# Linear pick and place unit

## Who needs it and why
- Builders of assembly machines buy it through our dealers and set it up themselves. It moves small parts from tray or feeder to fixture in one vertical plane.
- Premium product: speed and accuracy sell it, cost comes second.
- 300 units a year.

## What it must do
- Stroke 125 mm at every height of a 70 mm lift, every point programmable.
- Payload 1 kg, gripper included. The supplied fingers hold upright 4 mm pins.
- Full cycle within 1.5 s, 125 mm transfer within 0.15 s, two shifts a day.
- Repeatability 0.01 mm.
- Static load at the tool face: 100 N down or inward; 120 Nm about the vertical, 61 Nm about the cross axis.
- Survives running into its end stops.
- On power loss the tool settles gently, at most 5 mm below its lowest working height.

## Limits
- Width 66 mm; length 560 mm from rear to tool face, retracted; headroom 650 mm with cables; mass 10.5 kg.
- Dry halls, some dust and swarf. EN 60204-1; nothing live within reach.

## Must fit
- Base: four 6.6 mm holes at 205 × 40 mm, a fifth 75 mm behind a front one, all with 9 H7 seats; two diagonal 6 H7 dowel holes.
- Tool face: middle 195 mm above the base at mid lift; four M4 on a 30 mm square, two 9 H7 seats 30 mm apart.
- Servo drives in the customer's cabinet, 320 V; M17 power and feedback plugs, M12 signal plug.
- 24 V electric gripper; front pushbutton; room for tool hoses.

## Our shop
- Machining, grinding and assembly in house; suppliers for castings, extrusions, mouldings, sheet metal, pressings, heat treatment, finishing, windings and electronics.

## Design

## What the cycle asks

A 125 mm transfer at 40 m/s² takes 2√(0.125/40) = 0.11 s and peaks at 2.2 m/s. Four lifts at 0.15 s, two transfers and two jaw strokes add up to about 0.9 s, which leaves 0.6 s of the cycle for settling. The static loads size the joints. The 66 mm width rules out most ordinary layouts.

## Keeping both motors off the moving axis

The obvious layout is a vertical axis carried on a horizontal one. The horizontal motor then drives everything alone, and the second motor's cable flexes at every stroke. Belts from fixed rotary motors avoid that, but their stretch works against 0.01 mm.

I put two horizontal linear motors one above the other, with both stators fixed. Each slider carries a parallelogram of links, and both parallelograms end on one carrier. Equal slider travel gives reach; a difference gives lift. I estimate the moving mass at 4.1 kg with payload, so 40 m/s² needs 164 N, or 82 N from each motor on average. At the top of the lift the upper links lie nearly flat, and their motor drives the 1.6 kg of carrier and load almost alone: (2.5/2 + 1.6) × 40 = 114 N. Their ratings are 65 N continuous, 180 N peak and 4 m/s.

The carrier with its load weighs about 16 N. At mid lift, the worst height, holding it takes 16/(2 × 27.5/60) = 17 N from each motor. Two transfers in 1.5 s then average √(114² × 0.22/1.5 + 17²) = 47 N, which leaves room for the lifts.

## Link length against slider travel

The sliders are 80 mm apart and the carrier's pivots 25 mm, so every link spans 27.5 mm of height at mid lift, and at either end of the lift one level's links span 62.5 mm. The horizontal length of a 66 mm link then varies between 66 and 21.2 mm. Slider travel of 174.4 mm therefore leaves 174.4 − 44.8 = 129.6 mm of stroke at every height. Links of 64 mm would leave 124 mm, which is too little. Longer ones would push the load further out.

The rear links stand 91 mm behind the front ones. When one parallelogram lies flat it cannot resist tilting, but the other then leans at 56°, with a lever of 91 × 55/66 = 76 mm. So 61 Nm puts 0.8 kN on its rear link.

## A bar that is its own rail

A separate rail and carriage beside each slider would add at least 10 mm to the width, and 70 mm is too wide. Instead each slider is a bar of 100Cr6, 10 × 31.2 × 428 mm, with a hardened and ground raceway vee in both edges. It is also the magnets' back iron.

Bought recirculating ball units run on the edges, two pairs to a bar, 62 mm apart. The rear links come 62 mm into the body when retracted, so the front pair sits at mid body. At full reach the pivot stands 308 mm ahead of it. With 100 N on one bar, the front pair carries 100 × 370/62 = 0.6 kN, against a static rating of 10.6 kN. Tapered gibs at 1:50, each with a push and a pull screw, set the preload.

## Magnets long enough for the travel

Each stator has six wound teeth facing eight poles, and its core is 122.4 mm long over its end teeth. To stay covered it needs 122.4 + 174.4 = 296.8 mm of magnets. Twenty-two at 13.8 mm give 303.6 mm; twenty-one would fall short. The magnets lie under 0.3 mm stainless foil, which runs 0.6 mm from the teeth.

Coils, links and leads are potted into the housing wall, so nothing live there can be touched or reached by swarf. A magnetic head reads a tape with 1 mm poles on each bar.

## Pivots without play

The front links are 52 mm wide and forked. A moment of 120 Nm, shared by two links over needle bearings 25 mm apart, puts 2.4 kN on each bearing. Its static rating is 6.2 kN. Flanged ball bearings outside the needles locate the link, and the caps draw their inner rings 0.03 mm inward onto a selected shim, which removes the play.

The rear links are 14 mm wide and run on pairs of the same ball bearings, each taking 0.4 kN against 0.7 kN. They reach the carrier through a 4 mm side plate. The pins are hardened shaft and the studs 42CrMo4. The carrier is 7075-T6 because its 10 mm lug takes 60 Nm at each pin.

## Stopping without a brake

A slider that accelerates at 40 m/s² over half its travel and then fails to brake coasts on at √(2 × 40 × 0.0872) = 2.6 m/s. At the top of the lift the upper one has 2.5/2 + 1.6 = 2.85 kg to stop, which makes about 10 J. A block on the bar meets an NBR buffer, 25 × 25 × 8 mm, pressed edgewise by up to 8 mm. Both directions stop on the bar itself, so only the carrier's own momentum crosses the pivots.

On power loss the drives short the windings, which brakes at about 120 N per m/s. The carrier's 17 N then moves a slider at some 0.14 m/s, until the links meet rubber pads.

## Making 300 a year

Moulds and dies for the frame would not pay, and its seats need milling anyway. Housing, guide body, covers, links and carrier are milled aluminium, with inside corners a cutter can leave. The housing is pedestal and motor wall in one piece; the guide body fills its corner. Panels, side plate and bracket are laser cut. The laminations are the exception: 100 a unit makes 30,000 a year, so they are stamped. Pins are sawn from ground shaft, studs and caps turned, buffers die-cut.

Ball units, bearings, magnets, encoders, coils, sockets and gripper are bought.

## One cable that flexes

Motor and encoder leads stay inside the frame. Only the gripper's cable moves. It rises through an open channel in the guide body and arches to the carrier in a size 17 conduit. A small board in the pedestal joins gripper and pushbutton to the M12 socket. Housing, guide body and side panel are earthed by screws and straps.

## Putting it together and looking after it

The stators are potted first. Ball units and gibs go into the guide body, which is dowelled to the housing. The bars enter from the front with their rear links on; heads, covers and tail stops follow. Front links, carrier, side plate and tool come next, then the wiring. Two nipples at the rear feed grease to all ball units.

The inner stop blocks' screws lie under the magnets, so a damaged one costs a slider. A burnt stator costs a housing. I accept both for the width and the sealing.

## Check against the brief

- **Stroke and lift:** met; 129.6 mm at every height, 77 mm between the pads.
- **Payload, cycle, transfer:** met by calculation, 0.9 s and 0.11 s; settling within the 0.6 s left and winding temperature over two shifts to be tested. The life of pivots, raceways and gripper cable at that duty is not shown and has to be worked out before release.
- **4 mm pins:** met; the fingers' vees close on them within the jaws' stroke.
- **Repeatability:** to be tested. The long overhang is the weak spot: 100 N on one bar bends it 100 × 308² × 370/(3 × 210,000 × 20,000) = 0.28 mm. The payload's droop is far smaller and repeats.
- **100 N:** strength to be tested; holding it is not met. Downward at mid lift it takes 126 N from each motor, and inward with the lower links flat 111 N from the lower one alone, against 65 N continuous, so the drives hold it only briefly. Stators for 126 N would be over 100 mm longer, where the brief leaves 56 mm, so before release the buyer has to say how long the motors must hold this load.
- **Moments:** to be tested. The needle bearings hold, but the ball bearings outside them have no play and take load first; alone, 41 mm apart, they would get 60/0.041 = 1.5 kN each against 0.7 kN. At heights where both parallelograms share the 61 Nm, one rear link can take more than 0.8 kN. Both splits have to be worked out, and any ball bearing that gets over 0.7 kN must give way to a larger one. Side plate and carrier lug come closest to yield.
- **End stops:** not met. The buffers were meant for a coasting slider, but NBR of common hardness stores only about 2 J in their 8 mm; a slider driven at its motor's peak over the whole travel, and on through those 8 mm, brings 180 × 0.182 = 33 J. The model still has the NBR buffers. Before release, hydraulic dampers for 33 J must replace them at both ends of the travel, which may cost width or length; the read heads stand in the way of the inner ones, so their room is still to be found, and energy and life remain to be tested. The lift's pads fall short too: two of them store less than 1 J, while a slider driven at peak over the 128 mm that it can shift against the other brings 180 × 0.128 = 23 J. Stops for 23 J must replace them before release, and their room is also still to be found.
- **Power loss:** met at 3.5 mm below working height, provided that the customer's drives short the windings. Where the tool must stay up, this unit does not serve, as it has no brake.
- **Width, length:** met as drawn, 60 mm and 504 mm; to be checked again with the dampers in place.
- **Headroom:** about 590 mm, to be confirmed on the first conduit.
- **Mass:** met by estimate, 9.45 kg.
- **Dust and swarf:** to be tested. The bars run without bellows, and the frame's front is open beside them for the rear links.
- **EN 60204-1:** live parts are enclosed or potted; insulation and earth to be tested.
- **Base, tool face, 320 V, plugs, gripper, button:** met; the tool face's middle is at 195.1 mm. A 12 mm notch takes hoses.
- **Cost:** not costed.

design.py (build123d, millimetres) builds the pieces and their assembly, and ends with product, the parts list, where each made piece names the folder of its shop programs. Part 1 of 3:

FILE: design.py
"""HP70T linear pick and place unit, 125 mm stroke: two linear motors move one tool carrier through two parallelograms."""
from collections import namedtuple
from math import asin, cos, degrees, radians, sin, sqrt, tan

from build123d import *


X, Y, Z = Vector(1, 0, 0), Vector(0, 1, 0), Vector(0, 0, 1)
BOTH = (1, -1)
UP, DOWN = (Align.CENTER, Align.CENTER, Align.MIN), (Align.CENTER, Align.CENTER, Align.MAX)
PITCH = {2.5: 0.45, 3: 0.5, 4: 0.7, 5: 0.8, 6: 1, 12: 1, 16: 1, 20: 1.5}  # fine from M12 on
LEAD_IN, DRILL_POINT, PRESS = 0.3, 0.3, 0.02
TAP_ROOM, REAM_ROOM = 2.5, 1  # drilled past a thread, in pitches, and past a reamed seat
# Like holes, drilled one way. kind: drilled, flat (bottom), sunk (90 degrees), reamed or tapped.
Holes = namedtuple("Holes", "kind d depth into mouths blind", defaults=[False])

# Housing: pedestal and motor wall in one piece
WIDTH, LENGTH, HEIGHT = 60, 185, 275
SIDE, END = WIDTH / 2, LENGTH / 2
FOOT_LENGTH, FOOT_T, FOOT_R = 220, 12, 10
PEDESTAL_H, WALL_X = 115, 10
RELIEF, SLOPE = 2.5, 10.5  # depth and width of every bevel on the motor side
FLUTE_TIP, FLUTE_STRAIGHT = 79, 52
STEP_Z, STEP_FROM, STEP_TO = 65.5, -65, 40
CAVITY_Y, CAVITY_TOP, CAVITY_X, CAVITY_R = 79, 104, 23, 10.5
PANEL_T, PANEL_Y, PANEL_TOP, PANEL_R, PANEL_GAP = 3, 90.5, 272.5, 5.5, 0.5
PANEL_X = -SIDE + PANEL_T
LEAD_NOTCH_Y, LEAD_WAY_Y = 58, 68  # motor leads
CABLE_NOTCH_Y, CABLE_NOTCH_X = -12, -7
BOSS_X, BOSS_D = 15, 9

# Sliders and linkage
MID_X, MID_Z, SLIDER_HALF = 0.5, 195.1, 40
SLIDER_Z = [MID_Z + SLIDER_HALF, MID_Z - SLIDER_HALF]
TRAVEL, INMOST_Y, STROKE, HALF_LIFT = 174.4, -133.5, 125, 35
BAR_T, BAR_H, BAR_LENGTH, NOSE_BACK, TAIL_R = 10, 31.2, 415, 3, 2
# Each edge is that of a size 32 guideway (INA TKVD32): a vee with an arc raceway, 0.52 of the ball, in each flank
RACE_W, RACE_ROOT_R, BALL_D, RACE_R, RACE_DEPTH, RACE_X = 7, 0.75, 3, 1.56, 0.35, 1.6
RACE_APEX = BAR_H / 2 - RACE_W / 2
RACE_Z = RACE_APEX + RACE_X + (RACE_R - RACE_DEPTH) * sqrt(2)
BAR_ROW, SPARE_HOLE_Y, TRACK_SCREW_Y = 9, 14, 59
LINK, LINK_SPACING, PIVOT_HALF = 66, 91, 12.5
BOSS_R, SHANK_T, BLEND_R = 12, 8.5, 12
WIDE_W, FORK_W, FORK_DEPTH, LUG_FORK_DEPTH, CORNER_R = 52, 10.6, 23, 17, 3.2
WINDOW = [(22.5, 6.7), (22.5, 16.5), (43.5, 16.5)]  # corner centres: from the carrier's pivot, from the middle
NARROW_W, NARROW_X = 14, -14.5
PIN_D, RING_D, BEARING_D, BEARING_W, FLANGE_D, FLANGE_T = 8, 10.4, 16, 5, 18, 1.1  # bearing F688-2RS
BALL_CIRCLE, BEARING_BALL, BEARING_FIT = 11.8, 2.4, 0.015  # 16 N6
NEEDLE_W, NEEDLE_BORE, SLEEVE_LENGTH = 10, 12, 12.5  # HK1210 on its inner ring; it shares the ball bearing's bore
NEEDLE_CUP_D = BEARING_D + 0.01  # a drawn cup is over size until its bore closes it
# The flanges seat in the link, and the caps draw each inner ring PRELOAD further in, onto a shim chosen in steps of 0.01: no play, about 40 N
PRELOAD, SHIM_T, SHIM_D = 0.03, 0.5, 10
CAP_D, CAP_T, CAP_STEP, CAP_THREAD, CAP_STEM, CAP_RECESS_D = 17.6, 3, 0.5, 5, 8, 18.25
CAP_NECK_D, CAP_NECK, SPANNER_PCD = 3.8, 1.6, 10.5
PIN_TAP, PIN_SHORT, PIN_PLAY = 10, 0.5, 0.01  # an h6 pin, pushed by hand through an H7 hole and clamped by its caps
WIDE_BEARING, NARROW_BEARING = WIDE_W / 2 - CAP_T, BEARING_W + SHIM_T / 2  # an inner ring's outer face, from the link's middle
PIN_LENGTH = 2 * WIDE_BEARING - PIN_SHORT
STUD_SEAT, STUD_ROOT = 2 * NARROW_BEARING - PIN_SHORT, 9
STUD_COLLAR = MID_X - BAR_T / 2 - NARROW_X - NARROW_BEARING

LOWER_ANGLE, OFFSET = 89, SLIDER_HALF - PIVOT_HALF
LIFT = LINK * sin(radians(LOWER_ANGLE)) - OFFSET
LINK_ANGLE = [degrees(asin((LIFT - OFFSET) / LINK)), LOWER_ANGLE]
CARRIER = Vector(MID_X, INMOST_Y - LINK * cos(radians(LINK_ANGLE[0])), MID_Z + LIFT)
SLIDERS = [Vector(MID_X, CARRIER.Y + LINK * cos(radians(a)), z) for a, z in zip(LINK_ANGLE, SLIDER_Z)]

# Motors: six wound teeth face eight poles
POLE, MAGNETS, MAGNET_T, MAGNET_W, MAGNET_H = 13.8, 22, 3, 12, 25
MAGNET_SINK, MAGNET_PLAY, RIB_H = 0.5, 0.1, 11  # the magnets lie in a channel, with a rib between each two
TRACK_FROM, TRACK_LENGTH, TRACK_H, FOIL_T, FOIL_R, FOIL_SHORT = 63.5, 314, 27, 0.3, 0.4, 0.1
TRACK_Y, TRACK_T = TRACK_FROM + TRACK_LENGTH / 2, MAGNET_T - MAGNET_SINK
MAGNET_Y = [(k - (MAGNETS - 1) / 2) * POLE for k in range(MAGNETS)]
TRACK_END_R, TRACK_END_WAIST, TRACK_END_TONGUE = 4.4, 3, 4
AIR_GAP, TEETH, TOOTH_W, END_TOOTH_W, END_SLOT, EAR, YOKE_T = 0.6, 6, 7, 5, 1, 8, 5.5
TOOTH_PITCH, TOOTH_X = 8 * POLE / TEETH, MID_X + BAR_T / 2 + TRACK_T + FOIL_T + AIR_GAP
TOOTH_Y = [(k - (TEETH - 1) / 2) * TOOTH_PITCH for k in range(TEETH)]
CORE_Y = TEETH * TOOTH_PITCH / 2 + END_SLOT + END_TOOTH_W
LAMINATION_T, LAMINATIONS, STACK_PLAY = 0.5, 50, 0.8  # the play takes varnish, burr and half a sheet
STACK = LAMINATION_T * LAMINATIONS
STATOR_X, STATOR_POCKET_H, POCKET_R = 21, 51, 4.2
COIL_T, COIL_H, BOBBIN_PLAY = 5, 10, 0.4  # 1 mm of resin lies over the coils
COIL_TOP = (STACK + STACK_PLAY) / 2 + COIL_T
THERMISTOR_X, THERMISTOR_D, THERMISTOR_L, SENSED_Y = 12.4, 2.4, 6, TOOTH_Y[1:4]  # one bead on a coil of each phase
PHASE_X, WIRE_LANE, PHASE_LANES, THERMISTOR_LANES = (14.6, 17, 19.4), 22.5, [(77, 70), (63, 60)], [(74.5, 67), (72, 64)]
CLAMP_W, CLAMP_H, CLAMP_T, CLAMP_SCREW_Z, CLAMP_GAP, CLAMP_SQUEEZE = 9, 40, 3, 16, 0.5, 0.1
CLAMP_Y, POCKET_X = CORE_Y + CLAMP_GAP + CLAMP_W / 2, STATOR_X + CLAMP_SQUEEZE

# Guide body, carriages and encoders
SEAM = 0.6
WAY_H, WAY_X = 34, -5.5
LINK_POCKET_X, LINK_POCKET_R = -24, 8.5
# Recirculating ball units INA KUVS32, one on each edge of the bar: 47 long, a pair 51.6 over all, M4 on 40.6 x 15
CARRIAGE_Y, CARRIAGE_L, CARRIAGE_STEEL, CARRIAGE_T, CARRIAGE_BACK = (0, 62), 47, 30, 10.5, 25.8
CARRIAGE_HOLES, CARRIAGE_GAP = [(j * 7.5, 20.3) for j in BOTH], 0.4
# The outer units lie on a shoulder; a taper gib, locked by a push and a pull screw, sets the inner ones to a light preload before they are screwed tight
GIB_FROM, GIB_L, GIB_W, GIB_T, GIB_TAPER, GIB_SCREW_X = -20, 100, 15.3, 4.2, 1 / 50, 3.2
GIB_X, GIB_TO, GIB_SCREW_Z = WAY_X + GIB_W / 2, GIB_FROM + GIB_L, (GIB_T + GIB_L * GIB_TAPER) / 2
SEAT_FROM, SEAT_TO, SEAT_PLAY = -32, 88, 0.1
HEAD_Y, HEAD_L, HEAD_H, HEAD_FLANGE_H, HEAD_FLANGE_T, HEAD_SCREW_Z, HEAD_GAP = 31, 13, 20, 37, 5, 14.5, 0.3
CHANNEL_W, CHANNEL_X, CHANNEL_TOP, GREASE_Y = 32, -17, 263, (19.5, 42.5)
TAPE_Y, TAPE_LENGTH, TAPE_H, TAPE_T = 252, 205, 10, 1.5
BUFFER_L, BUFFER_H, BUFFER_T, BUFFER_STROKE, BUFFER_PROUD, BULGE = 25, 25, 8, 8, 1.5, 1
RECESS_X = WAY_X - BUFFER_T - BULGE
LINK_POCKET_Y = INMOST_Y + LINK_SPACING + BOSS_R + BUFFER_STROKE + 1
# The front edge of guide body and side panel is set back, clear of side plate and narrow links through the inner buffers' stroke
SETBACK_Y, SETBACK_H = -85, 124
STOP_T, STOP_L, STOP_H = 8.5, 11, 30
STOP_ROW = 8.5  # the stops' dowels leave a web under the vees that bears the quench
INNER_STOP_Y = TRACK_Y + MAGNET_Y[3]  # behind the narrow link
STOP_Y = END + BUFFER_PROUD - INMOST_Y + TRAVEL + STOP_L / 2
BUFFER_Y = [INMOST_Y + INNER_STOP_Y + STOP_L / 2 + BUFFER_L / 2, END + BUFFER_PROUD - BUFFER_L / 2]
CONDUIT_X = -12.5
# The tool cable is laid into an open channel; its board plug passes the conduit and the window under the conduit's thread
TOOL_WAY_W, TOOL_WINDOW_X, TOOL_WINDOW_Z, CLIP_BAY_Y, CLIP_BAY_TOP = 8.4, -8, (252.5, 264), -6, 129.5

# End covers
COVER_T, COVER_X, COVER_INSET, COVER_BEVEL = 10, -4.5, 0.5, 30
COVER_SIDE_BEVEL, COVER_END_BEVEL, COVER_NOTCH_R = 4, 5, 2.2
COVER_SCREWS = [(17, MID_Z + s * 50) for s in BOTH]

# Sockets, button and board
BUTTON_Z = 95
MOTOR_SOCKET_X, ENCODER_SOCKET_X, SOCKET_Z = 13, -14, (92.5, 65)
SOCKET_FLANGE, SOCKET_FLANGE_T, SOCKET_PITCH, SOCKET_OUT, SOCKET_IN = 25.7, 3, 19.8, 21.5, 15  # M17 square flange
SOCKETS = [(x, z) for x in (MOTOR_SOCKET_X, ENCODER_SOCKET_X) for z in SOCKET_Z]
SERVICE_W, SERVICE_H, SERVICE_T, SERVICE_Z = 54, 37, 3, 32.5
SERVICE_SCREWS = [(i * 22, SERVICE_Z + k * 13.5) for i in BOTH for k in BOTH]
SERVICE_WINDOW, SERVICE_WINDOW_Z, SERVICE_WINDOW_DEPTH = 33, 33, 18
SIGNAL_Z, NIPPLE_X, NIPPLE_Z = 25.5, 8, 43
BOARD_L, BOARD_H, BOARD_T, BOARD_Y, BOARD_Z = 70, 44, 1.6, -20, 56
BOARD_SCREWS = [(i * 30, j * 17) for i in BOTH for j in BOTH]
HEADERS = {6: (-14, -12), 5: (-14, 12), 4: (14, 12)}  # poles: place on the board; signals, gripper, button
XH_PITCH, XH_W, XH_H, XH_FLOOR, XH_PLUG_H = 2.5, 5.8, 7, 2, 7.8  # JST XH
BOARD_BOSSES = [(BOARD_Y - u, BOARD_Z + v) for u, v in BOARD_SCREWS]
EARTH_BOSS, EARTH_STUD, LUG_T, LUG_L, LUG_AXIS = (48, 39), (-55, 24), 0.8, 13, 2.2
TOOL_CABLE_D = 7
GUIDE_EARTH = (-11, -6)
BAND_W, BAND_T, BAND_SCREW_Y, BAND_Z = 8, 1, 9, 121.5  # the tool cable's P-clip
TOOL_WAY_X = CHANNEL_X - BAND_T - TOOL_CABLE_D / 2

# Carrier and tool, about the middle between the carrier's pivots
CARRIER_W, CARRIER_H, CARRIER_T, FACE_Y = 53, 75, 16, -22.5
LUG_R, LUG_ROOT_R, SCALLOP_R, LIP_R = 11.5, 3.2, 12.75, 10
# At each end of the lift a wide link meets two pads, which take 2 J in the 7 degrees that it can go on; the loaded carrier's fall is 1.2 J
PAD_W, PAD_H, PAD_T, PAD_Y, REBATE_Z = 9, 8, 6, -4, 28
TOOL_PITCH, OUTER_HOLE_X, OUTER_HOLE_Z = 30, 14, 31
NOTCH_W, NOTCH_Z = 12, 28.5
PLATE_T, PLATE_END_R = 4, 8.5
PLATE_WINDOW, PLATE_WINDOW_R = [(12, 17), (82, 6.5)], 6  # from the pivots, half height
CONE_D, CONE_L = 16, 4
PILOT_D, PILOT_L = 12, 0.8
PLATE_COLLAR = NARROW_X - NARROW_BEARING - (MID_X - CARRIER_W / 2)
BRACKET_W, BRACKET_T, BRACKET_BEND_R, BRACKET_FOOT, BRACKET_TOP, BRACKET_REACH, BRACKET_FOOT_R = 42, 3, 3, 20, 112.5, 36, 6
ARCH_TOP, TIE_SLOT_X, TIE_SLOT_Z, TIE_SLOT_L, TIE_SLOT_W = 53, (-15, -7, 7, 15), 78.5, 30, 4
FITTING_Y = FACE_Y - 18
ADAPTER_W, ADAPTER_T, ADAPTER_FOOT, ADAPTER_SHOULDER, ADAPTER_R = 42, 6, -37, 15, 2.2
GRIPPER_W, GRIPPER_L, GRIPPER_H, GRIPPER_Y, GRIPPER_TOP = 26, 42, 77, FACE_Y - 28, 40.5
GRIPPER_SCREWS = [(i * 9.5, j * 14.5) for i in BOTH for j in BOTH]
GRIPPER_PINS = [(0, y) for _, y in GRIPPER_SCREWS[:2]]
PLUG_Z, PLUG_SEAT, PLUG_THREAD, PLUG_ELBOW, PLUG_OUTLET = 60, 3, 7, 18, 24
JAW_W, JAW_IN, JAW_OUT, JAW_DROP, JAW_STROKE = 13, 7, 13, 6.5, 2
RACK_W = 4
FINGER_PAD, FINGER_ARM, FINGER_LEG_W, FINGER_DROP = 5, 3, 7, 31
FINGER_LEG_IN, FINGER_LEG_OUT, FINGER_TIP, FINGER_TIP_H, FINGER_VEE, FINGER_R = 6, 9.5, 3, 5, 1.5, 2.1
FINGER_SCREW_X, FINGER_SCREW_Z = 3.2, -3.6

# Conduit, size 17
CONDUIT_D, CONDUIT_BORE, CLIP_D, NECK_D, UNION_D = 21, 15.5, 29.5, 27.5, 33
FITTING_H, UNION_H, CLIP_H, CONDUIT_SOCKET = 34.5, 59.5, 23, 20

# Holes of the housing
FOOT_MOUTHS = [(i * 20, j * 102.5, 0) for i in BOTH for j in BOTH] + [(-20, -27.5, 0)]
FOOT_HOLES = Holes("drilled", 6.6, FOOT_T, Z, FOOT_MOUTHS)
FOOT_SEATS = Holes("flat", 9, 2.2, Z, FOOT_MOUTHS)  # 9 H7 for centring sleeves
FOOT_DOWELS = Holes("reamed", 6, FOOT_T, Z, [(s * 10, s * 102.5, 0) for s in BOTH])  # 6 H7
DRAIN = Holes("drilled", 5, FOOT_T, Z, [(CONDUIT_X, 0, 0)])
BODY_SCREWS = [(j * 85, z) for j in BOTH for z in (124, 266)] + [(-13, MID_Z), (58, MID_Z)]
BODY_DOWELS = [(-42, 266), (86, MID_Z)]
WALL_THREADS = Holes("tapped", 5, 11.5, X, [(WALL_X, y, z) for y, z in BODY_SCREWS], True)
WALL_DOWELS = Holes("reamed", 5 - PRESS, 9, X, [(WALL_X, y, z) for y, z in BODY_DOWELS], True)
CLAMP_THREADS = Holes("tapped", 3, 6, X, [(POCKET_X, j * CLAMP_Y, z + k * CLAMP_SCREW_Z) for z in SLIDER_Z for j in BOTH for k in BOTH], True)
BOARD_THREADS = Holes("tapped", 3, 7.5, X, [(BOSS_X, y, z) for y, z in BOARD_BOSSES], True)
EARTH_THREAD = Holes("tapped", 4, 8.5, X, [(BOSS_X, *EARTH_BOSS)], True)
FRONT_THREADS, REAR_THREADS = (Holes("tapped", 4, 7.6, Y * s, [(x, -s * END, z) for x, z in COVER_SCREWS], True) for s in BOTH)
BUTTON_THREAD = Holes("tapped", 16, 21, Y, [(0, -END, BUTTON_Z)])
SOCKET_HOLES = Holes("drilled", 16, 18, -Y, [(x, END, z) for x, z in SOCKETS])
SOCKET_THREADS = Holes("tapped", 3, 6, -Y, [(x + i * SOCKET_PITCH / 2, END, z + k * SOCKET_PITCH / 2) for x, z in SOCKETS for i in BOTH for k in BOTH], True)
SERVICE_THREADS = Holes("tapped", 3, 6, -Y, [(x, END, z) for x, z in SERVICE_SCREWS], True)
LOW_PANEL_THREADS = Holes("tapped", 3, 6, X, [(PANEL_X, j * 84, z) for j in BOTH for z in (7, 109)], True)

# Holes of the guide body
BODY_HOLES = Holes("drilled", 5.5, WALL_X - PANEL_X, X, [(PANEL_X, y, z) for y, z in BODY_SCREWS])
BODY_BORES = Holes("flat", 9.5, 7, X, BODY_HOLES.mouths)
BODY_DOWEL_HOLES = Holes("reamed", 5.02, 9, -X, WALL_DOWELS.mouths, True)
CARRIAGE_SCREW_HOLES = Holes("drilled", 4.5, WAY_X - PANEL_X, X, [(PANEL_X, y + v, z + k * w) for z in SLIDER_Z for k in BOTH for y in CARRIAGE_Y for v, w in CARRIAGE_HOLES])
CARRIAGE_BORES = Holes("flat", 8, CHANNEL_X - PANEL_X, X, CARRIAGE_SCREW_HOLES.mouths)
PUSH_THREADS = Holes("tapped", 4, END - SEAT_TO + POCKET_R, -Y, [(GIB_X - s * GIB_SCREW_X, END, z - s * (CARRIAGE_BACK + GIB_SCREW_Z)) for s, z in zip(BOTH, SLIDER_Z)])
PULL_HOLES = Holes("drilled", 3.4, PUSH_THREADS.depth, -Y, [(2 * GIB_X - x, y, z) for x, y, z in PUSH_THREADS.mouths])
PULL_SINKS = Holes("sunk", 6.72, 0, -Y, PULL_HOLES.mouths)
GIB_THREADS = Holes("tapped", 3, 10, -Y, [(GIB_SCREW_X, GIB_TO, -GIB_SCREW_Z)], True)
HEAD_THREADS = Holes("tapped", 3, WAY_X - CHANNEL_X, X, [(CHANNEL_X, HEAD_Y, z + k * HEAD_SCREW_Z) for z in SLIDER_Z for k in BOTH])
GREASE_Z = [z + k * CARRIAGE_HOLES[0][1] for z in SLIDER_Z for k in BOTH]
GREASE_THREADS = Holes("tapped", 3, WAY_X - CHANNEL_X, X, [(CHANNEL_X, y, z) for z in GREASE_Z for y in GREASE_Y])
HIGH_PANEL_THREADS = Holes("tapped", 3, 6, X, [(PANEL_X, j * 70, z) for j in BOTH for z in (126, 264)], True)
CONDUIT_THREAD = Holes("tapped", 20, 10.5, -Z, [(CONDUIT_X, 0, HEIGHT)])
CONDUIT_CORE = Holes("flat", 18.5, 13.5, -Z, CONDUIT_THREAD.mouths)
CLIP_THREAD = Holes("tapped", 3, 7, X, [(CHANNEL_X, BAND_SCREW_Y, BAND_Z)], True)
GUIDE_EARTH_THREAD = Holes("tapped", 4, 9.5, Z, [(*GUIDE_EARTH, PEDESTAL_H + SEAM)], True)
TOP_PORTS = Holes("tapped", 4, 6.5, -Z, [(-10, y, HEIGHT) for y in (-55, -25, 50)], True)  # for the options, plugged
FRONT_PORTS = Holes("tapped", 4, 6.5, Y, [(-11, -END, MID_Z + k * 66) for k in BOTH], True)

# Holes of covers and plates
COVER_HOLES = Holes("drilled", 4.5, COVER_T, Y, [(x, -COVER_T, z) for x, z in COVER_SCREWS])
COVER_BORES = Holes("flat", 8, 4.3, Y, COVER_HOLES.mouths)
PANEL_HOLES = Holes("drilled", 3.4, PANEL_T, X, [(-SIDE, y, z) for _, y, z in LOW_PANEL_THREADS.mouths + HIGH_PANEL_THREADS.mouths])
PANEL_SINKS = Holes("sunk", 6.72, 0, X, PANEL_HOLES.mouths)
STUD_HOLE = Holes("drilled", 4, PANEL_T, X, [(-SIDE, *EARTH_STUD)])  # for the clinch stud
SERVICE_HOLES = Holes("drilled", 3.4, SERVICE_T, -Y, [(x, SERVICE_T, z) for x, z in SERVICE_SCREWS])
SIGNAL_THREAD = Holes("tapped", 12, SERVICE_T, -Y, [(0, SERVICE_T, SIGNAL_Z)])
NIPPLE_THREADS = Holes("tapped", 6, SERVICE_T, -Y, [(s * NIPPLE_X, SERVICE_T, NIPPLE_Z) for s in BOTH])

# Holes of the slider
BAR_PIVOT = Holes("reamed", PIN_D + PIN_PLAY, BAR_T, X, [(-BAR_T / 2, 0, 0)])
STUD_BORE = Holes("reamed", PIN_D - PRESS, BAR_T, X, [(-BAR_T / 2, LINK_SPACING, 0)])
SPARE_HOLES = Holes("drilled", 4.5, BAR_T, -X, [(BAR_T / 2, SPARE_HOLE_Y, k * BAR_ROW) for k in BOTH])
TRACK_THREADS = Holes("tapped", 3, BAR_T, -X, [(BAR_T / 2, TRACK_SCREW_Y, k * BAR_ROW) for k in BOTH])
TRACK_END_HOLES = Holes("drilled", 3.4, TRACK_T, -X, [(TRACK_T, y, z) for _, y, z in TRACK_THREADS.mouths])
TRACK_END_SINKS = Holes("sunk", 6.72, 0, -X, TRACK_END_HOLES.mouths)
BLOCK_HOLES = Holes("drilled", 4.5, BAR_T, -X, [(BAR_T / 2, y, 0) for y in (INNER_STOP_Y, STOP_Y)])
BLOCK_BORES = Holes("flat", 8, 5, -X, BLOCK_HOLES.mouths)
BLOCK_DOWELS = Holes("reamed", 4.02, BAR_T, X, [(-BAR_T / 2, y, k * STOP_ROW) for _, y, _ in BLOCK_HOLES.mouths for k in BOTH])
STOP_THREAD = Holes("tapped", 4, STOP_T, -X, [(0, 0, 0)])
STOP_DOWELS = Holes("reamed", 4 - PRESS, STOP_T, -X, [(0, 0, k * STOP_ROW) for k in BOTH])
SPANNER_HOLES = Holes("flat", 2.2, 1.7, -Z, [tuple(p.position + Z * CAP_T) for p in PolarLocations(SPANNER_PCD / 2, 4)])

# Holes of carrier and tool
CARRIER_PIVOTS = Holes("reamed", PIN_D + PIN_PLAY, BAR_T, X, [(-BAR_T / 2, 0, k * PIVOT_HALF) for k in BOTH])
TOOL_THREADS = Holes("tapped", 4, 11, Y, [(i * TOOL_PITCH / 2, FACE_Y, k * TOOL_PITCH / 2) for i in BOTH for k in BOTH])
TOOL_SEATS = Holes("flat", 9, 2.2, Y, [(i * TOOL_PITCH / 2, FACE_Y, 0) for i in BOTH])  # 9 H7 for centring sleeves
SPARE_THREADS = Holes("tapped", 5, PAD_Y - PAD_T - FACE_Y, Y, [(i * OUTER_HOLE_X, FACE_Y, -OUTER_HOLE_Z) for i in BOTH])
BRACKET_THREADS = Holes("tapped", 4, SPARE_THREADS.depth - BRACKET_T, Y, [(i * OUTER_HOLE_X, FACE_Y + BRACKET_T, OUTER_HOLE_Z) for i in BOTH])
PLATE_THREADS = Holes("tapped", 4, 9.2, X, [(-CARRIER_W / 2, FACE_Y + y, z) for y, z in ((7.5, 24), (5.8, 0), (7.5, -24))], True)
CARRIER_DOWELS = Holes("reamed", 4 - PRESS, 6.5, X, [(-CARRIER_W / 2, FACE_Y + 6.5, k * 32) for k in BOTH], True)
PLATE_X = -CARRIER_W / 2 - PLATE_T
PLATE_HOLES = Holes("drilled", 4.5, PLATE_T, X, [(PLATE_X, y, z) for _, y, z in PLATE_THREADS.mouths])
PLATE_SINKS = Holes("sunk", 8.96, 0, X, PLATE_HOLES.mouths)
PLATE_DOWELS = Holes("reamed", 4.02, PLATE_T, -X, CARRIER_DOWELS.mouths)
PLATE_PIVOTS = Holes("drilled", 5.5, PLATE_T, X, [(PLATE_X, LINK_SPACING, k * PIVOT_HALF) for k in BOTH])
PILOT_SEATS = Holes("flat", PILOT_D + 0.02, PILOT_L, -X, [(PLATE_X + PLATE_T, y, z) for _, y, z in PLATE_PIVOTS.mouths])
PIVOT_SINKS = Holes("sunk", 11.2, 0, X, PLATE_PIVOTS.mouths)
BRACKET_HOLES = Holes("drilled", 4.8, BRACKET_T, Y, [(x, FACE_Y, z) for x, _, z in BRACKET_THREADS.mouths])
BRACKET_SINKS = Holes("sunk", 8.96, 0, Y, BRACKET_HOLES.mouths)
FITTING_HOLE = Holes("drilled", 20.5, BRACKET_T, -Z, [(0, FITTING_Y, BRACKET_TOP)])
ADAPTER_HOLES = Holes("drilled", 4.5, ADAPTER_T, -Y, TOOL_THREADS.mouths)
ADAPTER_BORES = Holes("flat", 8, 4, Y, [(x, FACE_Y - ADAPTER_T, z) for x, _, z in TOOL_THREADS.mouths])
ADAPTER_SEATS = TOOL_SEATS._replace(into=-Y)
GRIPPER_HOLES = Holes("drilled", 3.4, ADAPTER_T, -Z, [(x, GRIPPER_Y + y, GRIPPER_TOP + ADAPTER_T) for x, y in GRIPPER_SCREWS])
ADAPTER_DOWELS = Holes("reamed", 3 - PRESS, ADAPTER_T, -Z, [(x, GRIPPER_Y + y, GRIPPER_TOP + ADAPTER_T) for x, y in GRIPPER_PINS])
FINGER_HOLES = Holes("drilled", 2.7, FINGER_PAD, Y, [(i * FINGER_SCREW_X, -JAW_OUT - FINGER_PAD, FINGER_SCREW_Z) for i in BOTH])
FINGER_BORES = Holes("flat", 4.8, 2.6, Y, FINGER_HOLES.mouths)


# ---------------------------------------------------------------- features that several pieces share

def facing(point, way):
    """A place whose z points that way."""
    return Plane(point, x_dir=Y if abs(way.X) > 0.5 else X, z_dir=way).location


def side_plane(x):
    return Plane.YZ.offset(x)


def end_plane(y):
    return Plane.XZ.offset(-y)


def span(u0, u1, v0, v1, radius=0, mode=Mode.ADD):
    """A rectangle between these edges, in the open sketch."""
    with Locations(((u0 + u1) / 2, (v0 + v1) / 2)):
        if radius:
            RectangleRounded(abs(u1 - u0), abs(v1 - v0), radius, mode=mode)
        else:
            Rectangle(abs(u1 - u0), abs(v1 - v0), mode=mode)


def barrel(d, z0, z1, mode=Mode.ADD):
    """A cylinder about z, in the open part."""
    with Locations((0, 0, z0)):
        Cylinder(d / 2, z1 - z0, align=UP, mode=mode)


def hexagon(flats, z0, z1, mode=Mode.ADD):
    with BuildSketch(Plane.XY.offset(z0)) as section:
        RegularPolygon(flats / 2, 6, major_radius=False)
    extrude(section.sketch, z1 - z0, mode=mode)


def turned(*outline):
    """A body of revolution about z, from (diameter, z) corners."""
    with BuildSketch(Plane.XZ) as half:
        Polygon(*[(d / 2, z) for d, z in outline], align=None)
    revolve(half.sketch, Axis.Z)


def pilot(holes):
    """Diameter and depth of the drill that goes before tap or reamer."""
    if holes.kind == "tapped":
        return holes.d - PITCH[holes.d], holes.depth + TAP_ROOM * PITCH[holes.d]
    return round(holes.d - 0.2, 1), holes.depth + REAM_ROOM


def drill(*patterns):
    """Cuts patterns of holes into the open part."""
    for holes in patterns:
        radius = holes.d / 2
        with Locations(*[facing(mouth, holes.into) for mouth in holes.mouths]):
            if holes.kind == "sunk":
                Cone(radius, 0, radius, align=UP, mode=Mode.SUBTRACT)
            else:
                Cylinder(radius, holes.depth, align=UP, mode=Mode.SUBTRACT)
            if holes.kind == "reamed":
                Cone(radius + LEAD_IN, radius - LEAD_IN, 2 * LEAD_IN, align=UP, mode=Mode.SUBTRACT)
            if holes.blind:
                d, depth = pilot(holes)
                Cylinder(d / 2, depth, align=UP, mode=Mode.SUBTRACT)
                with Locations((0, 0, depth)):
                    Cone(d / 2, 0, DRILL_POINT * d, align=UP, mode=Mode.SUBTRACT)


# ---------------------------------------------------------------- frame

def step_outline(spread):
    """The sunk field on the pedestal's side, with its lower edge moved out by spread."""
    run, rise = STEP_TO - STEP_FROM, PEDESTAL_H - STEP_Z
    mitre = spread * (sqrt(run**2 + rise**2) - run) / rise
    return [(-END - 1, STEP_Z - spread), (STEP_FROM + mitre, STEP_Z - spread), (STEP_TO + mitre, PEDESTAL_H - spread),
            (END + 1, PEDESTAL_H - spread), (END + 1, PEDESTAL_H + 1), (-END - 1, PEDESTAL_H + 1)]


def stator_room(x):
    """Both stator pockets and the way of their leads."""
    with BuildSketch(side_plane(x)) as room:
        with Locations(*[(0, z) for z in SLIDER_Z]):
            RectangleRounded(2 * CAVITY_Y, STATOR_POCKET_H, POCKET_R)
        span(LEAD_WAY_Y, CAVITY_Y, *SLIDER_Z)
        span(LEAD_NOTCH_Y, CAVITY_Y, CAVITY_TOP - CAVITY_R, SLIDER_Z[1])
    return room.sketch


def core_seats():
    with BuildSketch(side_plane(STATOR_X)) as seats:
        with Locations(*[(0, z) for z in SLIDER_Z]):
            RectangleRounded(2 * (CORE_Y + EAR + POCKET_R), STACK + STACK_PLAY, POCKET_R)
    return seats.sketch


def make_housing():
    with BuildPart() as housing:
        # pedestal, with its stepped side, and foot
        Box(WIDTH, LENGTH, PEDESTAL_H, align=UP)
        for x, spread in ((SIDE - RELIEF, 0), (SIDE, SLOPE)):
            with BuildSketch(side_plane(x)):
                Polygon(*step_outline(spread), align=None)
        loft(ruled=True, mode=Mode.SUBTRACT)
        with BuildSketch():
            RectangleRounded(WIDTH, FOOT_LENGTH, FOOT_R)
        extrude(amount=FOOT_T)
        # motor wall, with its pointed flute
        with BuildSketch(Plane.XZ):
            Polygon((WALL_X, PEDESTAL_H), (SIDE - RELIEF, PEDESTAL_H), (SIDE, PEDESTAL_H + SLOPE), (SIDE, HEIGHT - SLOPE),
                    (SIDE - RELIEF, HEIGHT), (WALL_X, HEIGHT), align=None)
        extrude(amount=END, both=True)
        for y, depth in ((-FLUTE_TIP, 0), (-FLUTE_STRAIGHT, RELIEF), (FLUTE_STRAIGHT, RELIEF), (FLUTE_TIP, 0)):
            with BuildSketch(end_plane(y)):
                with Locations((SIDE - depth, MID_Z)):
                    Polygon((0, 0), (2 * RELIEF, -2 * SLOPE), (2 * RELIEF, 2 * SLOPE), align=None)
        loft(ruled=True, mode=Mode.SUBTRACT)
        # wiring room, open to the side panel
        with BuildSketch(side_plane(-SIDE)):
            span(-PANEL_Y, PANEL_Y, 0, PEDESTAL_H)
        extrude(amount=PANEL_T, mode=Mode.SUBTRACT)
        with BuildSketch(side_plane(-SIDE)):
            span(-CAVITY_Y, CAVITY_Y, FOOT_T, CAVITY_TOP, CAVITY_R)
        extrude(amount=SIDE + CAVITY_X, mode=Mode.SUBTRACT)
        with BuildSketch(side_plane(BOSS_X)):
            with Locations(*BOARD_BOSSES, EARTH_BOSS):
                Circle(BOSS_D / 2)
        extrude(amount=CAVITY_X - BOSS_X)
        with BuildSketch(side_plane(-SIDE)):
            span(CABLE_NOTCH_Y, HEAD_Y + CHANNEL_W / 2, CAVITY_TOP, PEDESTAL_H)
        extrude(amount=SIDE + CABLE_NOTCH_X, mode=Mode.SUBTRACT)
        extrude(stator_room(-SIDE), SIDE + POCKET_X, mode=Mode.SUBTRACT)
        extrude(core_seats(), YOKE_T, mode=Mode.SUBTRACT)
        drill(FOOT_HOLES, FOOT_SEATS, FOOT_DOWELS, DRAIN)
        drill(WALL_THREADS, WALL_DOWELS, CLAMP_THREADS, BOARD_THREADS, EARTH_THREAD, LOW_PANEL_THREADS)
        drill(FRONT_THREADS, BUTTON_THREAD)
        drill(REAR_THREADS, SOCKET_HOLES, SOCKET_THREADS, SERVICE_THREADS)
        with BuildSketch(end_plane(END)):
            with Locations((0, SERVICE_WINDOW_Z)):
                RectangleRounded(SERVICE_WINDOW, SERVICE_WINDOW, PANEL_R)
        extrude(amount=SERVICE_WINDOW_DEPTH, mode=Mode.SUBTRACT)
    return housing.part


def gib_thickness(y):
    return GIB_T + (y - GIB_FROM) * GIB_TAPER


def set_back():
    """Cuts the linkage's room out of the front edge, in the open sketch."""
    span(-END - 2 * LINK_POCKET_R, SETBACK_Y, MID_Z - SETBACK_H / 2, MID_Z + SETBACK_H / 2, LINK_POCKET_R, Mode.SUBTRACT)


def make_guide_body():
    with BuildPart() as body:
        with BuildSketch(side_plane(-SIDE)):
            span(-END, END, PEDESTAL_H + SEAM, HEIGHT)
            set_back()
        extrude(amount=SIDE + WALL_X)
        # from the motor side: the bars' ways, the seats of carriages and gibs, the buffers' recesses and the room for the narrow links
        with BuildSketch(side_plane(WAY_X)) as seat:
            Polygon(*[(y, SLIDER_HALF - CARRIAGE_BACK - gib_thickness(y)) for y in (SEAT_FROM, SEAT_TO)],
                    *[(y, SLIDER_HALF + CARRIAGE_BACK) for y in (SEAT_TO, SEAT_FROM)], align=None)
            fillet(seat.vertices(), POCKET_R)
            span(-END, END, SLIDER_HALF - WAY_H / 2, SLIDER_HALF + WAY_H / 2)
            mirror(about=Plane.XZ)
        extrude(Pos(0, 0, MID_Z) * seat.sketch, WALL_X - WAY_X, dir=X, mode=Mode.SUBTRACT)
        with BuildSketch(side_plane(RECESS_X)) as recesses:
            for z in SLIDER_Z:
                span(-END, BUFFER_Y[0] + BUFFER_L / 2, z - BAR_H / 2, z + BAR_H / 2, POCKET_R)
                span(BUFFER_Y[1] - BUFFER_L / 2, END + BUFFER_L, z - BAR_H / 2, z + BAR_H / 2, POCKET_R)
        extrude(recesses.sketch, WAY_X - RECESS_X, mode=Mode.SUBTRACT)
        with BuildSketch(side_plane(LINK_POCKET_X)) as pocket:
            span(-END - LINK_POCKET_R, LINK_POCKET_Y, SLIDER_Z[1] - WAY_H / 2, SLIDER_Z[0] + WAY_H / 2, LINK_POCKET_R)
        extrude(pocket.sketch, WALL_X - LINK_POCKET_X, mode=Mode.SUBTRACT)
        # from the panel side: its rebate, the cable channels, the tool cable's window and the read heads' windows
        with BuildSketch(side_plane(-SIDE)) as rebate:
            span(-PANEL_Y, PANEL_Y, 0, PANEL_TOP, PANEL_R)
        extrude(rebate.sketch, PANEL_T, mode=Mode.SUBTRACT)
        with BuildSketch(side_plane(-SIDE)) as channels:
            span(HEAD_Y - CHANNEL_W / 2, HEAD_Y + CHANNEL_W / 2, 0, CHANNEL_TOP, PANEL_R)
            span(-TOOL_WAY_W / 2, TOOL_WAY_W / 2, 0, TOOL_WINDOW_Z[1], CORNER_R)
            span(CLIP_BAY_Y, HEAD_Y, 0, CLIP_BAY_TOP, CORNER_R)
        extrude(channels.sketch, SIDE + CHANNEL_X, mode=Mode.SUBTRACT)
        with BuildSketch(side_plane(CHANNEL_X)) as window:
            span(-TOOL_WAY_W / 2, TOOL_WAY_W / 2, *TOOL_WINDOW_Z, CORNER_R)
        extrude(window.sketch, TOOL_WINDOW_X - CHANNEL_X, mode=Mode.SUBTRACT)
        with BuildSketch(side_plane(CHANNEL_X)) as windows:
            with Locations(*[(HEAD_Y, z) for z in SLIDER_Z]):
                RectangleRounded(HEAD_L + 2 * SEAT_PLAY, HEAD_H + 2 * SEAT_PLAY, CORNER_R)
        extrude(windows.sketch, WAY_X - CHANNEL_X, mode=Mode.SUBTRACT)
        drill(BODY_HOLES, BODY_BORES, BODY_DOWEL_HOLES, CARRIAGE_SCREW_HOLES, CARRIAGE_BORES, HEAD_THREADS, GREASE_THREADS, HIGH_PANEL_THREADS, CLIP_THREAD)
        drill(CONDUIT_CORE, CONDUIT_THREAD, TOP_PORTS, FRONT_PORTS, PUSH_THREADS, PULL_HOLES, PULL_SINKS, GUIDE_EARTH_THREAD)
    return body.part


def make_gib():
    """Its origin lies on the face that bears on the carriages."""
    with BuildPart() as gib:
        with BuildSketch(Plane.YZ):
            Polygon(*[(y, -gib_thickness(y)) for y in (GIB_FROM, GIB_TO)], (GIB_TO, 0), (GIB_FROM, 0), align=None)
        extrude(amount=GIB_W / 2, both=True)
        drill(GIB_THREADS)
    return gib.part


def cover_outline(side_in, end_in, open_x):
    """The motor wall's section, drawn in at its side and at its ends."""
    low, high, x = PEDESTAL_H + end_in, HEIGHT - end_in, SIDE - side_in
    tip = x - RELIEF * (SLOPE - end_in) / SLOPE
    return [(open_x, low), (tip, low), (x, PEDESTAL_H + SLOPE), (x, HEIGHT - SLOPE), (tip, high), (open_x, high)]


def make_front_cover():
    with BuildPart() as cover:
        with BuildSketch(Plane.XZ):
            Polygon(*cover_outline(0, COVER_INSET, COVER_X), align=None)
            for z in SLIDER_Z:
                span(-SIDE, WALL_X, z - WAY_H / 2, z + WAY_H / 2, COVER_NOTCH_R, Mode.SUBTRACT)
        extrude(amount=COVER_T)
        # the bevel round three sides
        with BuildSketch(end_plane(-COVER_T)):
            Polygon(*cover_outline(COVER_SIDE_BEVEL, COVER_END_BEVEL, -SIDE), align=None)
        with BuildSketch(Plane.XZ):
            Polygon(*cover_outline(COVER_SIDE_BEVEL, COVER_END_BEVEL, -SIDE), align=None)
            offset(amount=COVER_T * tan(radians(COVER_BEVEL)), kind=Kind.INTERSECTION)
        loft(ruled=True, mode=Mode.INTERSECT)
        drill(COVER_HOLES, COVER_BORES)
    return cover.part


def make_rear_cover():
    with BuildPart() as cover:
        add(make_front_cover())
        mirror(about=Plane.XZ, mode=Mode.REPLACE)
    return cover.part


def make_side_panel():
    with BuildPart() as panel:
        with BuildSketch(side_plane(-SIDE)):
            span(-PANEL_Y + PANEL_GAP, PANEL_Y - PANEL_GAP, PANEL_GAP, PANEL_TOP - PANEL_GAP, PANEL_R)
            set_back()
        extrude(amount=PANEL_T)
        drill(PANEL_HOLES, PANEL_SINKS, STUD_HOLE)
    return panel.part


def make_service_plate():
    with BuildPart() as plate:
        with BuildSketch(end_plane(SERVICE_T)):
            with Locations((0, SERVICE_Z)):
                RectangleRounded(SERVICE_W, SERVICE_H, CORNER_R)
        extrude(amount=SERVICE_T)
        drill(SERVICE_HOLES, SIGNAL_THREAD, NIPPLE_THREADS)
    return plate.part


def make_terminal_board():
    with BuildPart() as board:
        with BuildSketch():
            Rectangle(BOARD_L, BOARD_H)
            with Locations(*BOARD_SCREWS):
                Circle(3.2 / 2, mode=Mode.SUBTRACT)
        extrude(amount=BOARD_T)
    return board.part


# ---------------------------------------------------------------- motors

def core_outline():
    """Its origin is the middle of the slots' floor."""
    tooth = TOOTH_X - STATOR_X
    with BuildSketch() as outline:
        span(0, YOKE_T, -CORE_Y - EAR, CORE_Y + EAR)
        with Locations(*[(tooth / 2, y) for y in TOOTH_Y]):
            Rectangle(-tooth, TOOTH_W)
        for s in BOTH:
            span(tooth, 0, s * CORE_Y, s * (CORE_Y - END_TOOTH_W))
    return outline.sketch


def make_lamination():
    with BuildPart() as sheet:
        extrude(core_outline(), LAMINATION_T)
    return sheet.part


def make_coil():
    with BuildPart() as coil:
        with BuildSketch(Plane.YZ):
            RectangleRounded(TOOTH_W + BOBBIN_PLAY + 2 * COIL_T, 2 * COIL_TOP, COIL_T)
            Rectangle(TOOTH_W + BOBBIN_PLAY, STACK + STACK_PLAY, mode=Mode.SUBTRACT)
        extrude(amount=-COIL_H)
    return coil.part


def make_thermistor():
    with BuildPart() as bead:
        Box(THERMISTOR_D, THERMISTOR_L, THERMISTOR_D, align=UP)
        fillet(bead.edges().filter_by(Axis.Z), 0.8)
    return bead.part


COILS = [(STATOR_X, y, z) for z in SLIDER_Z for y in TOOTH_Y]
THERMISTORS = [(THERMISTOR_X, y, z + COIL_TOP) for z in SLIDER_Z for y in SENSED_Y]
CLAMPS = [(STATOR_X, j * CLAMP_Y, z) for z in SLIDER_Z for j in BOTH]
CLAMP_HEADS = Holes("flat", 5.5, 3, -X, [(STATOR_X - CLAMP_T, y, z) for _, y, z in CLAMP_THREADS.mouths])


def make_potting():
    """Cast under vacuum, flush with the motor wall: it holds both stators, and buries their coils, links and leads down to the pedestal."""
    coil, bead = make_coil(), make_thermistor()
    with BuildPart() as resin:
        extrude(stator_room(WALL_X), POCKET_X - WALL_X)
        extrude(core_seats(), YOKE_T)
        split(bisect_by=Plane.XY.offset(PEDESTAL_H))
        for z in SLIDER_Z:
            extrude(Pos(STATOR_X, 0, z) * core_outline(), STACK / 2, both=True, mode=Mode.SUBTRACT)
        with Locations(*COILS):
            add(coil, mode=Mode.SUBTRACT)
        with Locations(*THERMISTORS):
            add(bead, mode=Mode.SUBTRACT)
        with BuildSketch(side_plane(POCKET_X)) as clamps:
            with Locations(*[(y, z) for _, y, z in CLAMPS]):
                RectangleRounded(CLAMP_W, CLAMP_H, TAIL_R)
        extrude(clamps.sketch, -CLAMP_T - CLAMP_SQUEEZE, mode=Mode.SUBTRACT)
        drill(CLAMP_HEADS)
    return resin.part


def make_core_clamp():
    with BuildPart() as clamp:
        with BuildSketch(Plane.YZ):
            RectangleRounded(CLAMP_W, CLAMP_H, TAIL_R)
            with GridLocations(0, 2 * CLAMP_SCREW_Z, 1, 2):
                Circle(3.4 / 2, mode=Mode.SUBTRACT)
        extrude(amount=-CLAMP_T)
    return clamp.part


def make_magnet():
    with BuildPart() as magnet:
        with BuildSketch(Plane.YZ):
            Rectangle(MAGNET_W, MAGNET_H)
        extrude(amount=MAGNET_T)
    return magnet.part


def make_track_cover():
    with BuildPart() as cover:
        with BuildSketch(Plane.XZ):
            RectangleRounded(2 * (TRACK_T + FOIL_T), TRACK_H, FOIL_R + FOIL_T)
            RectangleRounded(2 * TRACK_T, TRACK_H - 2 * FOIL_T, FOIL_R, mode=Mode.SUBTRACT)
            span(FOIL_SHORT, TRACK_H, -TRACK_H, TRACK_H, mode=Mode.INTERSECT)  # it lies on the magnets, not on its legs
        extrude(amount=TRACK_LENGTH / 2, both=True)
    return cover.part


def make_track_end():
    """It closes the cover's front end, which is bonded to its tongue."""
    half = TRACK_H / 2 - FOIL_T - FOIL_R
    with BuildPart() as end:
        with BuildSketch(Plane.YZ) as outline:
            span(TRACK_FROM - TRACK_END_WAIST, TRACK_FROM + TRACK_END_TONGUE, -half, half)
            with Locations(*[(y, z) for _, y, z in TRACK_END_HOLES.mouths]):
                Circle(TRACK_END_R)
            fillet(outline.vertices().filter_by(lambda v: abs(v.Y) < BAR_ROW and v.X > TRACK_SCREW_Y), TAIL_R)
        extrude(amount=TRACK_T)
        drill(TRACK_END_HOLES, TRACK_END_SINKS)
    return end.part


def magnet_channel():
    """The floor that the magnets lie on, round the ribs that space them. Its origin is the track's middle, on the bar's face."""
    with BuildSketch(Plane.YZ) as floor:
        RectangleRounded(2 * (MAGNET_Y[-1] + CORNER_R) + MAGNET_W, MAGNET_H + MAGNET_PLAY, CORNER_R)
        with GridLocations(POLE, 0, MAGNETS - 1, 1):
            Rectangle(POLE - MAGNET_W - MAGNET_PLAY, RIB_H, mode=Mode.SUBTRACT)
    return floor.sketch


def make_track_resin():
    """It fills the cover round the magnets, bonds it to the bar and closes its rear end."""
    magnet, end = make_magnet(), make_track_end()
    with BuildPart() as resin:
        with BuildSketch(Plane.XZ) as section:
            RectangleRounded(2 * TRACK_T, TRACK_H - 2 * FOIL_T, FOIL_R)
            span(0, TRACK_H, -TRACK_H, TRACK_H, mode=Mode.INTERSECT)
        extrude(section.sketch, TRACK_LENGTH / 2, both=True)
        extrude(magnet_channel(), -MAGNET_SINK)
        with Locations(*[(-MAGNET_SINK, y, 0) for y in MAGNET_Y]):
            add(magnet, mode=Mode.SUBTRACT)
        with Locations((0, -TRACK_Y, 0)):
            add(end, mode=Mode.SUBTRACT)
    return resin.part


# ---------------------------------------------------------------- sliders

def make_slider_bar():
    """Guide rail and the magnets' back iron in one. Its origin is the front pivot."""
    edge, root = BAR_H / 2, RACE_APEX + RACE_ROOT_R
    with BuildPart() as bar:
        with BuildSketch(Plane.YZ) as outline:
            span(NOSE_BACK, BAR_LENGTH, -edge, edge)
            fillet(outline.vertices().group_by(Axis.X)[-1], TAIL_R)
            with Locations((NOSE_BACK, 0)):
                Circle(edge)
        extrude(amount=BAR_T / 2, both=True)
        # in each edge a vee, the relief in its root, and the two raceways
        with BuildSketch(Plane.XZ):
            Polygon((-RACE_ROOT_R, root), (RACE_ROOT_R, root), (RACE_W / 2 + 1, edge + 1), (-RACE_W / 2 - 1, edge + 1), align=None)
            with Locations((0, root)):
                Circle(RACE_ROOT_R)
            with Locations(*[(s * RACE_X, RACE_Z) for s in BOTH]):
                Circle(RACE_R)
            mirror(about=Plane.XZ)
        extrude(amount=BAR_LENGTH, both=True, mode=Mode.SUBTRACT)
        with BuildSketch(side_plane(-BAR_T / 2)):
            with Locations((TAPE_Y, 0)):
                RectangleRounded(TAPE_LENGTH + 2 * CORNER_R, TAPE_H + 2 * SEAT_PLAY, CORNER_R)
        extrude(amount=TAPE_T, mode=Mode.SUBTRACT)
        extrude(Pos(BAR_T / 2, TRACK_Y, 0) * magnet_channel(), -MAGNET_SINK, mode=Mode.SUBTRACT)
        drill(BAR_PIVOT, STUD_BORE, SPARE_HOLES, TRACK_THREADS, BLOCK_HOLES, BLOCK_BORES, BLOCK_DOWELS)
    return bar.part


def make_stop_block():
    with BuildPart() as block:
        with BuildSketch(Plane.YZ):
            RectangleRounded(STOP_L, STOP_H, TAIL_R)
        extrude(amount=-STOP_T)
        drill(STOP_THREAD, STOP_DOWELS)
    return block.part


def make_scale_tape():
    with BuildPart() as tape:
        with BuildSketch(Plane.YZ):
            Rectangle(TAPE_LENGTH, TAPE_H)
        extrude(amount=TAPE_T)
    return tape.part

CARRIAGE_THREADS = Holes("tapped", 4, 6, X, [(WAY_X - MID_X, y, z) for y, z in CARRIAGE_HOLES])


def make_carriage():
    """A recirculating ball unit for the bar's upper edge: a steel body between two return caps. Its origin lies on the bar's axis."""
    seat, sole, shift = WAY_X - MID_X, BAR_H / 2 + CARRIAGE_GAP, (RACE_R - BALL_D / 2) / sqrt(2)
    with BuildPart() as carriage:
        with BuildSketch(Plane.XZ):
            span(seat, seat + CARRIAGE_T, sole, CARRIAGE_BACK)
        extrude(amount=CARRIAGE_STEEL / 2, both=True)
        chamfer(carriage.edges().filter_by(Axis.Y), LEAD_IN)
        with BuildSketch(Plane.XZ):
            span(seat, seat + CARRIAGE_T - 0.5, sole, CARRIAGE_BACK - 1, 1)
            Polygon((0, RACE_APEX + CARRIAGE_GAP), (RACE_W / 2, sole), (-RACE_W / 2, sole), align=None)
        extrude(amount=CARRIAGE_L / 2, both=True)
        with BuildSketch(Plane.XZ):
            with Locations(*[(s * (RACE_X + shift), RACE_Z - shift) for s in BOTH]):
                Circle(BALL_D / 2)
        extrude(amount=CARRIAGE_STEEL / 2, both=True)
        drill(CARRIAGE_THREADS, Holes("drilled", 2, 5, X, [(seat, s * GREASE_Y[0], z) for s, (_, z) in zip(BOTH, CARRIAGE_HOLES)]))
    return carriage.part


HEAD_BORES = Holes("flat", 6, 3.5, X, [(-HEAD_FLANGE_T, 0, k * HEAD_SCREW_Z) for k in BOTH])


def make_read_head():
    with BuildPart() as head:
        with BuildSketch(Plane.YZ):
            RectangleRounded(HEAD_L, HEAD_H, CORNER_R)
        extrude(amount=MID_X - BAR_T / 2 - HEAD_GAP - CHANNEL_X)
        with BuildSketch(Plane.YZ):
            RectangleRounded(HEAD_L, HEAD_FLANGE_H, TAIL_R)
        extrude(amount=-HEAD_FLANGE_T)
        drill(HEAD_BORES, Holes("drilled", 3.4, HEAD_FLANGE_T, X, HEAD_BORES.mouths))
    return head.part


def make_buffer():
    """Pressed edgewise, along y; it is bonded at its far end only."""
    with BuildPart() as buffer:
        with BuildSketch():
            RectangleRounded(BUFFER_H, BUFFER_L, TAIL_R)
        extrude(amount=BUFFER_T)
    return buffer.part


def make_lift_pad():
    with BuildPart() as pad:
        with BuildSketch():
            RectangleRounded(PAD_W, PAD_H, 1)
        extrude(amount=PAD_T)
    return pad.part


# ---------------------------------------------------------------- linkage

def link_outline():
    """Two bosses and their shank. The slider's pivot is the origin."""
    with BuildSketch(Plane.YZ) as outline:
        span(-LINK, 0, -SHANK_T / 2, SHANK_T / 2)
        with Locations((0, 0), (-LINK, 0)):
            Circle(BOSS_R)
        fillet(outline.vertices().filter_by(lambda v: abs(abs(v.Y) - SHANK_T / 2) < 0.01), BLEND_R)
    return outline.sketch


def link_holes(width, bearing):
    """The bearings' bores, right through, and a recess in each side, whose floor the flange seats on."""
    ends = lambda s: [(s * width / 2, y, 0) for y in (0, -LINK)]
    floor = bearing + PRELOAD - FLANGE_T
    bores = Holes("reamed", BEARING_D - BEARING_FIT, 2 * floor, -X, [(floor, y, 0) for y in (0, -LINK)])
    far_lead = Holes("sunk", BEARING_D + 2 * LEAD_IN, 0, X, [(-floor, y, 0) for y in (0, -LINK)])
    return bores, far_lead, *[Holes("flat", CAP_RECESS_D, width / 2 - floor, X * -s, ends(s)) for s in BOTH]


def make_wide_link():
    with BuildPart() as link:
        extrude(link_outline(), WIDE_W / 2, both=True)
        drill(*link_holes(WIDE_W, WIDE_BEARING))
        with BuildSketch():
            Polygon(*[(x, y - LINK) for y, x in WINDOW], align=None)
            offset(amount=CORNER_R)
            mirror(about=Plane.YZ)
            SlotOverall(2 * FORK_DEPTH, FORK_W, rotation=90)
            with Locations((0, -LINK)):
                RectangleRounded(FORK_W, 2 * LUG_FORK_DEPTH, CORNER_R)
        extrude(amount=BOSS_R + 1, dir=Z, both=True, mode=Mode.SUBTRACT)
    return link.part


def make_narrow_link():
    with BuildPart() as link:
        extrude(link_outline(), NARROW_W / 2, both=True)
        drill(*link_holes(NARROW_W, NARROW_BEARING))
    return link.part


def make_pivot_pin():
    half, tip = PIN_LENGTH / 2, PIN_D - 2 * LEAD_IN
    with BuildPart() as pin:
        turned((0, -half), (tip, -half), (PIN_D, -half + 2 * LEAD_IN), (PIN_D, half - 2 * LEAD_IN), (tip, half), (0, half))
        drill(*[Holes("tapped", CAP_THREAD, PIN_TAP, Z * -s, [(0, 0, s * half)], True) for s in BOTH])
    return pin.part


def make_spacer_sleeve():
    """The needle bearing's inner ring."""
    with BuildPart() as sleeve:
        barrel(NEEDLE_BORE, 0, SLEEVE_LENGTH)
        chamfer(sleeve.edges().filter_by(GeomType.CIRCLE), LEAD_IN)
        barrel(PIN_D, 0, SLEEVE_LENGTH, Mode.SUBTRACT)
    return sleeve.part


def make_needle_cup():
    with BuildPart() as cup:
        barrel(NEEDLE_CUP_D, SLEEVE_LENGTH - NEEDLE_W, SLEEVE_LENGTH)
        chamfer(cup.edges().filter_by(GeomType.CIRCLE), LEAD_IN)
        barrel(NEEDLE_BORE + 0.01, 0, SLEEVE_LENGTH, Mode.SUBTRACT)
    return cup.part


def make_pivot_cap():
    with BuildPart() as cap:
        turned((0, -CAP_STEM), (CAP_NECK_D, -CAP_STEM), (CAP_THREAD, -CAP_STEM + 2 * LEAD_IN), (CAP_THREAD, -CAP_NECK), (CAP_NECK_D, -CAP_NECK),
               (CAP_NECK_D, 0), (RING_D, 0), (RING_D, CAP_STEP), (CAP_D, CAP_STEP), (CAP_D, CAP_T), (0, CAP_T))
        chamfer(cap.edges().sort_by(Axis.Z)[-1], LEAD_IN)
        drill(SPANNER_HOLES)
    return cap.part


def make_slider_stud():
    """Pressed into the bar up to its collar, which begins at z = 0."""
    top, tip = STUD_COLLAR + STUD_SEAT, PIN_D - 2 * LEAD_IN
    with BuildPart() as stud:
        turned((0, -STUD_ROOT), (tip, -STUD_ROOT), (PIN_D, -STUD_ROOT + 2 * LEAD_IN), (PIN_D, 0), (RING_D, 0), (RING_D, STUD_COLLAR),
               (PIN_D, STUD_COLLAR), (PIN_D, top - 2 * LEAD_IN), (tip, top), (0, top))
        drill(Holes("tapped", CAP_THREAD, PIN_TAP, -Z, [(0, 0, top)], True))
    return stud.part


def make_plate_stud():
    """Its foot stands in a seat of the side plate, whose face is z = 0."""
    top, tip = PLATE_COLLAR + STUD_SEAT, PIN_D - 2 * LEAD_IN
    with BuildPart() as stud:
        turned((0, -PILOT_L), (PILOT_D - 2 * LEAD_IN, -PILOT_L), (PILOT_D, -PILOT_L + LEAD_IN), (PILOT_D, LEAD_IN), (CONE_D, CONE_L - 1), (CONE_D, CONE_L),
               (RING_D, CONE_L), (RING_D, PLATE_COLLAR), (PIN_D, PLATE_COLLAR), (PIN_D, top - 2 * LEAD_IN), (tip, top), (0, top))
        drill(Holes("tapped", CAP_THREAD, top + PILOT_L, -Z, [(0, 0, top)]))
    return stud.part


def make_outer_ring():
    with BuildPart() as ring:
        barrel(BEARING_D, -BEARING_W, 0)
        chamfer(ring.edges().sort_by(Axis.Z)[0], LEAD_IN)
        barrel(FLANGE_D, -FLANGE_T, 0)
        barrel(RING_D + 0.06, -BEARING_W, 0, Mode.SUBTRACT)
        with Locations((0, 0, -BEARING_W / 2)):
            Torus(BALL_CIRCLE / 2, BEARING_BALL / 2)
        for z in (-BEARING_W, -0.6):
            barrel(BEARING_D - 2, z, z + 0.6, Mode.SUBTRACT)  # the seals lie back
    return ring.part


def make_inner_ring():
    with BuildPart() as ring:
        barrel(RING_D, -BEARING_W, 0)
        barrel(PIN_D, -BEARING_W, 0, Mode.SUBTRACT)
        with Locations((0, 0, -BEARING_W / 2)):
            Torus(BALL_CIRCLE / 2, BEARING_BALL / 2 + 0.03, mode=Mode.SUBTRACT)
    return ring.part
